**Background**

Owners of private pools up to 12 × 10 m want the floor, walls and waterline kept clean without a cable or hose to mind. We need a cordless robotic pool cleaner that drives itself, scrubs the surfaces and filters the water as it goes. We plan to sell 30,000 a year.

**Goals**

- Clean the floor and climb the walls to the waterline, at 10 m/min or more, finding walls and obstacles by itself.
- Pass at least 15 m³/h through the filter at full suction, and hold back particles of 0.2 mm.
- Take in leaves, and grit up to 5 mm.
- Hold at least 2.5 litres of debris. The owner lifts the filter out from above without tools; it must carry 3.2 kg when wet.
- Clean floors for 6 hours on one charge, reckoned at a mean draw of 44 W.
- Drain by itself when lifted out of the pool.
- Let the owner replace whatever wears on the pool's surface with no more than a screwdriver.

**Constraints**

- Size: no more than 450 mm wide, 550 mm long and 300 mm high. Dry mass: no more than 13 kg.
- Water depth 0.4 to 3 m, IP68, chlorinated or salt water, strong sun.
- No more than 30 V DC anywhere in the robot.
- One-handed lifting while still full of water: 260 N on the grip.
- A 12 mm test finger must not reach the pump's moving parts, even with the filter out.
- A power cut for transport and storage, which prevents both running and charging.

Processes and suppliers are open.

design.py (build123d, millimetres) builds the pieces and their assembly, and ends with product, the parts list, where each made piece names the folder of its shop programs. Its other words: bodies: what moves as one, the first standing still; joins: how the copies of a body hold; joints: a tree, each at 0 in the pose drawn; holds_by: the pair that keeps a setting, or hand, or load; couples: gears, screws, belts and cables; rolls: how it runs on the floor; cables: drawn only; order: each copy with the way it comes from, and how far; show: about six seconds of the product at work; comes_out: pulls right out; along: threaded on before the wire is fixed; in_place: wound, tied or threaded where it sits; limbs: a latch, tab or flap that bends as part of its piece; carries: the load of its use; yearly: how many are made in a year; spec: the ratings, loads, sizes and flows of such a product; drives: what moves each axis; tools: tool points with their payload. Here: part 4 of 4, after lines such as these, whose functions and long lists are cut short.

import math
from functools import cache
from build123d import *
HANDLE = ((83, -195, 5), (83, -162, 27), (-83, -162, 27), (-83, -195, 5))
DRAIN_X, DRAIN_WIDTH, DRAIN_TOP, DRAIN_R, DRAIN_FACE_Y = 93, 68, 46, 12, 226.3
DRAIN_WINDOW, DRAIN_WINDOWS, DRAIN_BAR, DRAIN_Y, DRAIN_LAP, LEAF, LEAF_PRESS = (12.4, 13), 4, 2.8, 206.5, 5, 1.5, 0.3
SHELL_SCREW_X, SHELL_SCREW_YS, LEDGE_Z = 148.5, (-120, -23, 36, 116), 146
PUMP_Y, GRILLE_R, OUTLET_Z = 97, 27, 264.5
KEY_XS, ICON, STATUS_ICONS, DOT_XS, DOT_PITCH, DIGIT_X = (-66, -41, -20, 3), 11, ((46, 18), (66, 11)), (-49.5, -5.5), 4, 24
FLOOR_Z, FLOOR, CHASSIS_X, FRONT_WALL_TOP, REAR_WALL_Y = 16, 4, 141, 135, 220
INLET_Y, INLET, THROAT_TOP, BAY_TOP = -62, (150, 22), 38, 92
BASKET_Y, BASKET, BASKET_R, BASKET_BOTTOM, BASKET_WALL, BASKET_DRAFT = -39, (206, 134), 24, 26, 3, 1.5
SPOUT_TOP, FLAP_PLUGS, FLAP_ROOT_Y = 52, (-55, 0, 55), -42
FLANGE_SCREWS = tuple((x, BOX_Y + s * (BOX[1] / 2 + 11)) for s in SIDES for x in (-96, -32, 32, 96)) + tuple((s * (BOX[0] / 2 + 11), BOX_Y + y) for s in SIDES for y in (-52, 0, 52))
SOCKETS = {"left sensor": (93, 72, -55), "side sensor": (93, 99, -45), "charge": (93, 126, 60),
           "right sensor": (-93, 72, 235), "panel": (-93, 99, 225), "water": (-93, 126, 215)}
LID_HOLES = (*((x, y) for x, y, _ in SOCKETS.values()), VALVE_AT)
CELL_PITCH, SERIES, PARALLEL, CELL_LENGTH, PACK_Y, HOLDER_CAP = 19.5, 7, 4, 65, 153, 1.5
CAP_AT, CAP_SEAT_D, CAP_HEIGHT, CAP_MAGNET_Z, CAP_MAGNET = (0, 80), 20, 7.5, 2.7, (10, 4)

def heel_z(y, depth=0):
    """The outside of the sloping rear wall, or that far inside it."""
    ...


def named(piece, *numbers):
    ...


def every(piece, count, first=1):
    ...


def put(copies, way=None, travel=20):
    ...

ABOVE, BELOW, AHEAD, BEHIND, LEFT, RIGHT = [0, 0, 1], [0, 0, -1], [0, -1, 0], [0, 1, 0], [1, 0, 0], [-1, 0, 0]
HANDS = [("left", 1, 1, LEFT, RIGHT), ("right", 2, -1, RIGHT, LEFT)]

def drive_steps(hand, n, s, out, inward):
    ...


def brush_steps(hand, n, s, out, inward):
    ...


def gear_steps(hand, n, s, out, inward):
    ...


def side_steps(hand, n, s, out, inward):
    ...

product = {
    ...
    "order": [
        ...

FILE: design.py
        {"group": "motor box", "steps": [
            put(["Box tub-1"]), put(every("Flange insert", len(FLANGE_SCREWS)), ABOVE), put(every("Foot insert", 4), BELOW), *(put([f"Drive seal-{n}"], LEFT if n % 2 else RIGHT) for n in range(1, 5)),
            put(["Reed switch-1"], ABOVE, 100), put(["Reed switch screw-1"], ABOVE, 100), put(["Desiccant-1"], ABOVE, 100),
            *(step for hand in HANDS for step in drive_steps(*hand)),
            {"group": "battery", "steps": [
                put(["Cell holder-1"]), put(every("Cell", SERIES * PARALLEL), ABOVE), put(["Cell holder-2"], ABOVE),
                put([*named("Cell link", 1, 3, 5), "Cell terminal-2"], ABOVE), put([*named("Cell link", 2, 4, 6), "Cell terminal-1"], BELOW)]},
            {"put": ["@battery"], "from": ABOVE, "travel": 100},
            put(["Battery pad-1"], ABOVE, 30), put(["Battery clamp-1"], ABOVE, 30), put(every("Battery clamp screw", 2), ABOVE, 40),
            put(["Protection board-1"], ABOVE), put(every("Protection board screw", 2), ABOVE), put(["Box gasket-1"], ABOVE),
            {"group": "box top", "steps": [
                put(["Box lid-1"]), *(put([copy], ABOVE, 30) for copy in every("Pump seal", 2)), put(["Heat pad-1"], BELOW, 60), put(["Pump motor-1", "Pump shaft-1"], BELOW, 95), put(every("Pump motor screw", 2), BELOW, 60),
                put(every("Socket O-ring", len(LID_HOLES)), ABOVE), put([*every("Box socket", len(SOCKETS)), "Relief valve-1"], ABOVE), put(every("Socket nut", len(LID_HOLES)), BELOW, 25),
                put(["Main board-1"], BELOW), put(every("Main board screw", 4), BELOW, 25)]},
            put(["@box top"], ABOVE), put(every("Flange screw", len(FLANGE_SCREWS)), ABOVE, 40)]},
        put(["@motor box"], ABOVE, 145), put(every("Box screw", 4), BELOW, 25),
        {"group": "brushes", "steps": [put(["Brush support-1"]), *(step for hand in HANDS for step in brush_steps(*hand))]},
        put(["@brushes"], BELOW, 85), put(every("Brush support screw", 2), BELOW),
        *(step for hand in HANDS for step in gear_steps(*hand)), {"put": every("Brush mat", 2), "in_place": "wound"},
        {"group": "top", "steps": [
            put(["Upper shell-1"]), put(every("Deck magnet", 2), BELOW, 80),
            {"put": every("Front sensor", 2), "path": [[0, 3, 0], [0, 0, -60]]}, put(every("Front sensor screw", 4), BELOW, 60),
            {"group": "panel", "steps": [
                put(["Panel lens-1"]), put(["Light box-1"], BELOW), {"group": "keys", "steps": [put(["Panel board-1"]), put(every("Key foam", len(KEY_XS)), ABOVE)]},
                put(["@keys"], BELOW), put(every("Panel board screw", 2), BELOW), put(["Panel back-1"], BELOW)]},
            put(["@panel"], ABOVE, 30), put(every("Panel screw", 2), BELOW, 70), put(["Charge socket-1"], BEHIND), put(["Charge socket nut-1"], AHEAD)]},
        # The plugs hang on the leads of shell and sensors, and are screwed on just before the shell comes down
        put(every("Lead plug", len(SOCKETS)), ABOVE), put(["@top"], ABOVE, 180), put(every("Shell screw", 2 * len(SHELL_SCREW_YS)), BELOW, 150), put(["Charge cover-1"], BEHIND, 30),
        put(["Impeller-1"], ABOVE, 60), put(["Impeller screw-1"], ABOVE, 60), put(["Impeller cover-1"], ABOVE, 55), put(every("Impeller cover screw", 4), ABOVE, 75),
        put(["Float-1"], ABOVE, 40), put(["Impeller surround-1"], ABOVE, 40), put(every("Surround screw", 2), ABOVE, 50),
        put(["Lid catch-1"], ABOVE), put(["Lid catch screw-1"], ABOVE),
        *(step for hand in HANDS for step in side_steps(*hand)),
        {"group": "filter", "steps": [
            put(["Lid skirt-1"]), {"put": ["Accent-1"], "path": [[0, 12, 0], [0, 0, 30]]}, put(["Lid float-1"], ABOVE, 40), put(["Lid dome-1"], ABOVE, 60), put(every("Dome screw", 4), BELOW, 90),
            {"group": "bracket", "steps": [put(["Filter bracket-1"]), put(every("Lid magnet", 2), ABOVE)]},
            put(["@bracket"], BELOW, 60), put(every("Filter bracket screw", 4), BELOW, 70),
            {"group": "cartridge", "steps": [put(["Filter basket-1"]), put(["Filter mesh-1"], ABOVE, 140), put(["Inlet flap-1"], ABOVE, 120)]},
            put(["@cartridge"], BELOW)]},
        put(["@filter"], ABOVE, 245),
        {"group": "cap", "steps": [put(["Safety cap-1"]), put(["Cap magnet-1"], ABOVE)]}, put(["@cap"], BELOW),
    ],
    "limbs": [{"name": "inlet flap", "of": "Inlet flap-1", "box": [[-80, -40, -0.5], [80, -6, 2]], "at": [0, FLAP_ROOT_Y - 6, SPOUT_TOP + 0.75], "axis": RIGHT, "range": [0, 60]},
              *({"name": f"{hand} drain", "of": f"Drain flap-{n}", "box": [[-35, -26, -27], [35, -7.5, -1]], "at": [s * DRAIN_X, REAR_WALL_Y - 1, heel_z(REAR_WALL_Y - 1, -LEAF / 2)], "axis": LEFT, "range": [0, 40]}
                for hand, n, s, *_ in HANDS)],
    # The payload is a basket full of water and dirt
    "tools": [{"on": "Filter basket-1", "at": [0, BASKET_Y, BASKET_BOTTOM], "payload_kg": 3.2}],
    "carries": [{"on": ["Filter basket-1"], "newtons": 32}],
    "show": [
        {"move": {"safety cap": CAP_HEIGHT + 1}, "seconds": 0.3},
        {"move": {"left track": 260, "right track": 260, "pump": 2880, "inlet flap": 60}, "seconds": 2, "steady": True},
        {"move": {"left track": 100, "right track": 100, "pump": 4320}, "seconds": 1.2, "steady": True},
        {"move": {"inlet flap": 0}, "seconds": 0.2},
        # Out of the pool, the hull drains
        {"move": {"left drain": 30, "right drain": 30}, "seconds": 0.3},
        {"move": {"left drain": 0, "right drain": 0}, "seconds": 0.3},
        {"move": {"basket": 220}, "seconds": 1.5},
        {"move": {"basket": 0}, "seconds": 1.4},
    ],
    # 44 W is the mean on the floor, 110 W the most. The handle lifts the robot out of the pool with its water still in it.
    "spec": {"size": [395, 495, 272], "grams": 11500, "volts": 25.2, "watts": 44, "run_hours": 6, "ip": 68,
             "loads": [{"on": "Upper shell-1", "newtons": 260, "way": AHEAD, "at": [0, HANDLE[0][1], 140]}],
             "flows": [{"of": "water", "bar": 0.1, "in": [0, INLET_Y, FLOOR_Z], "out": [0, PUMP_Y + 12, OUTLET_Z - 8], "open": {"inlet flap": 60}, "bore": 18}]},
}
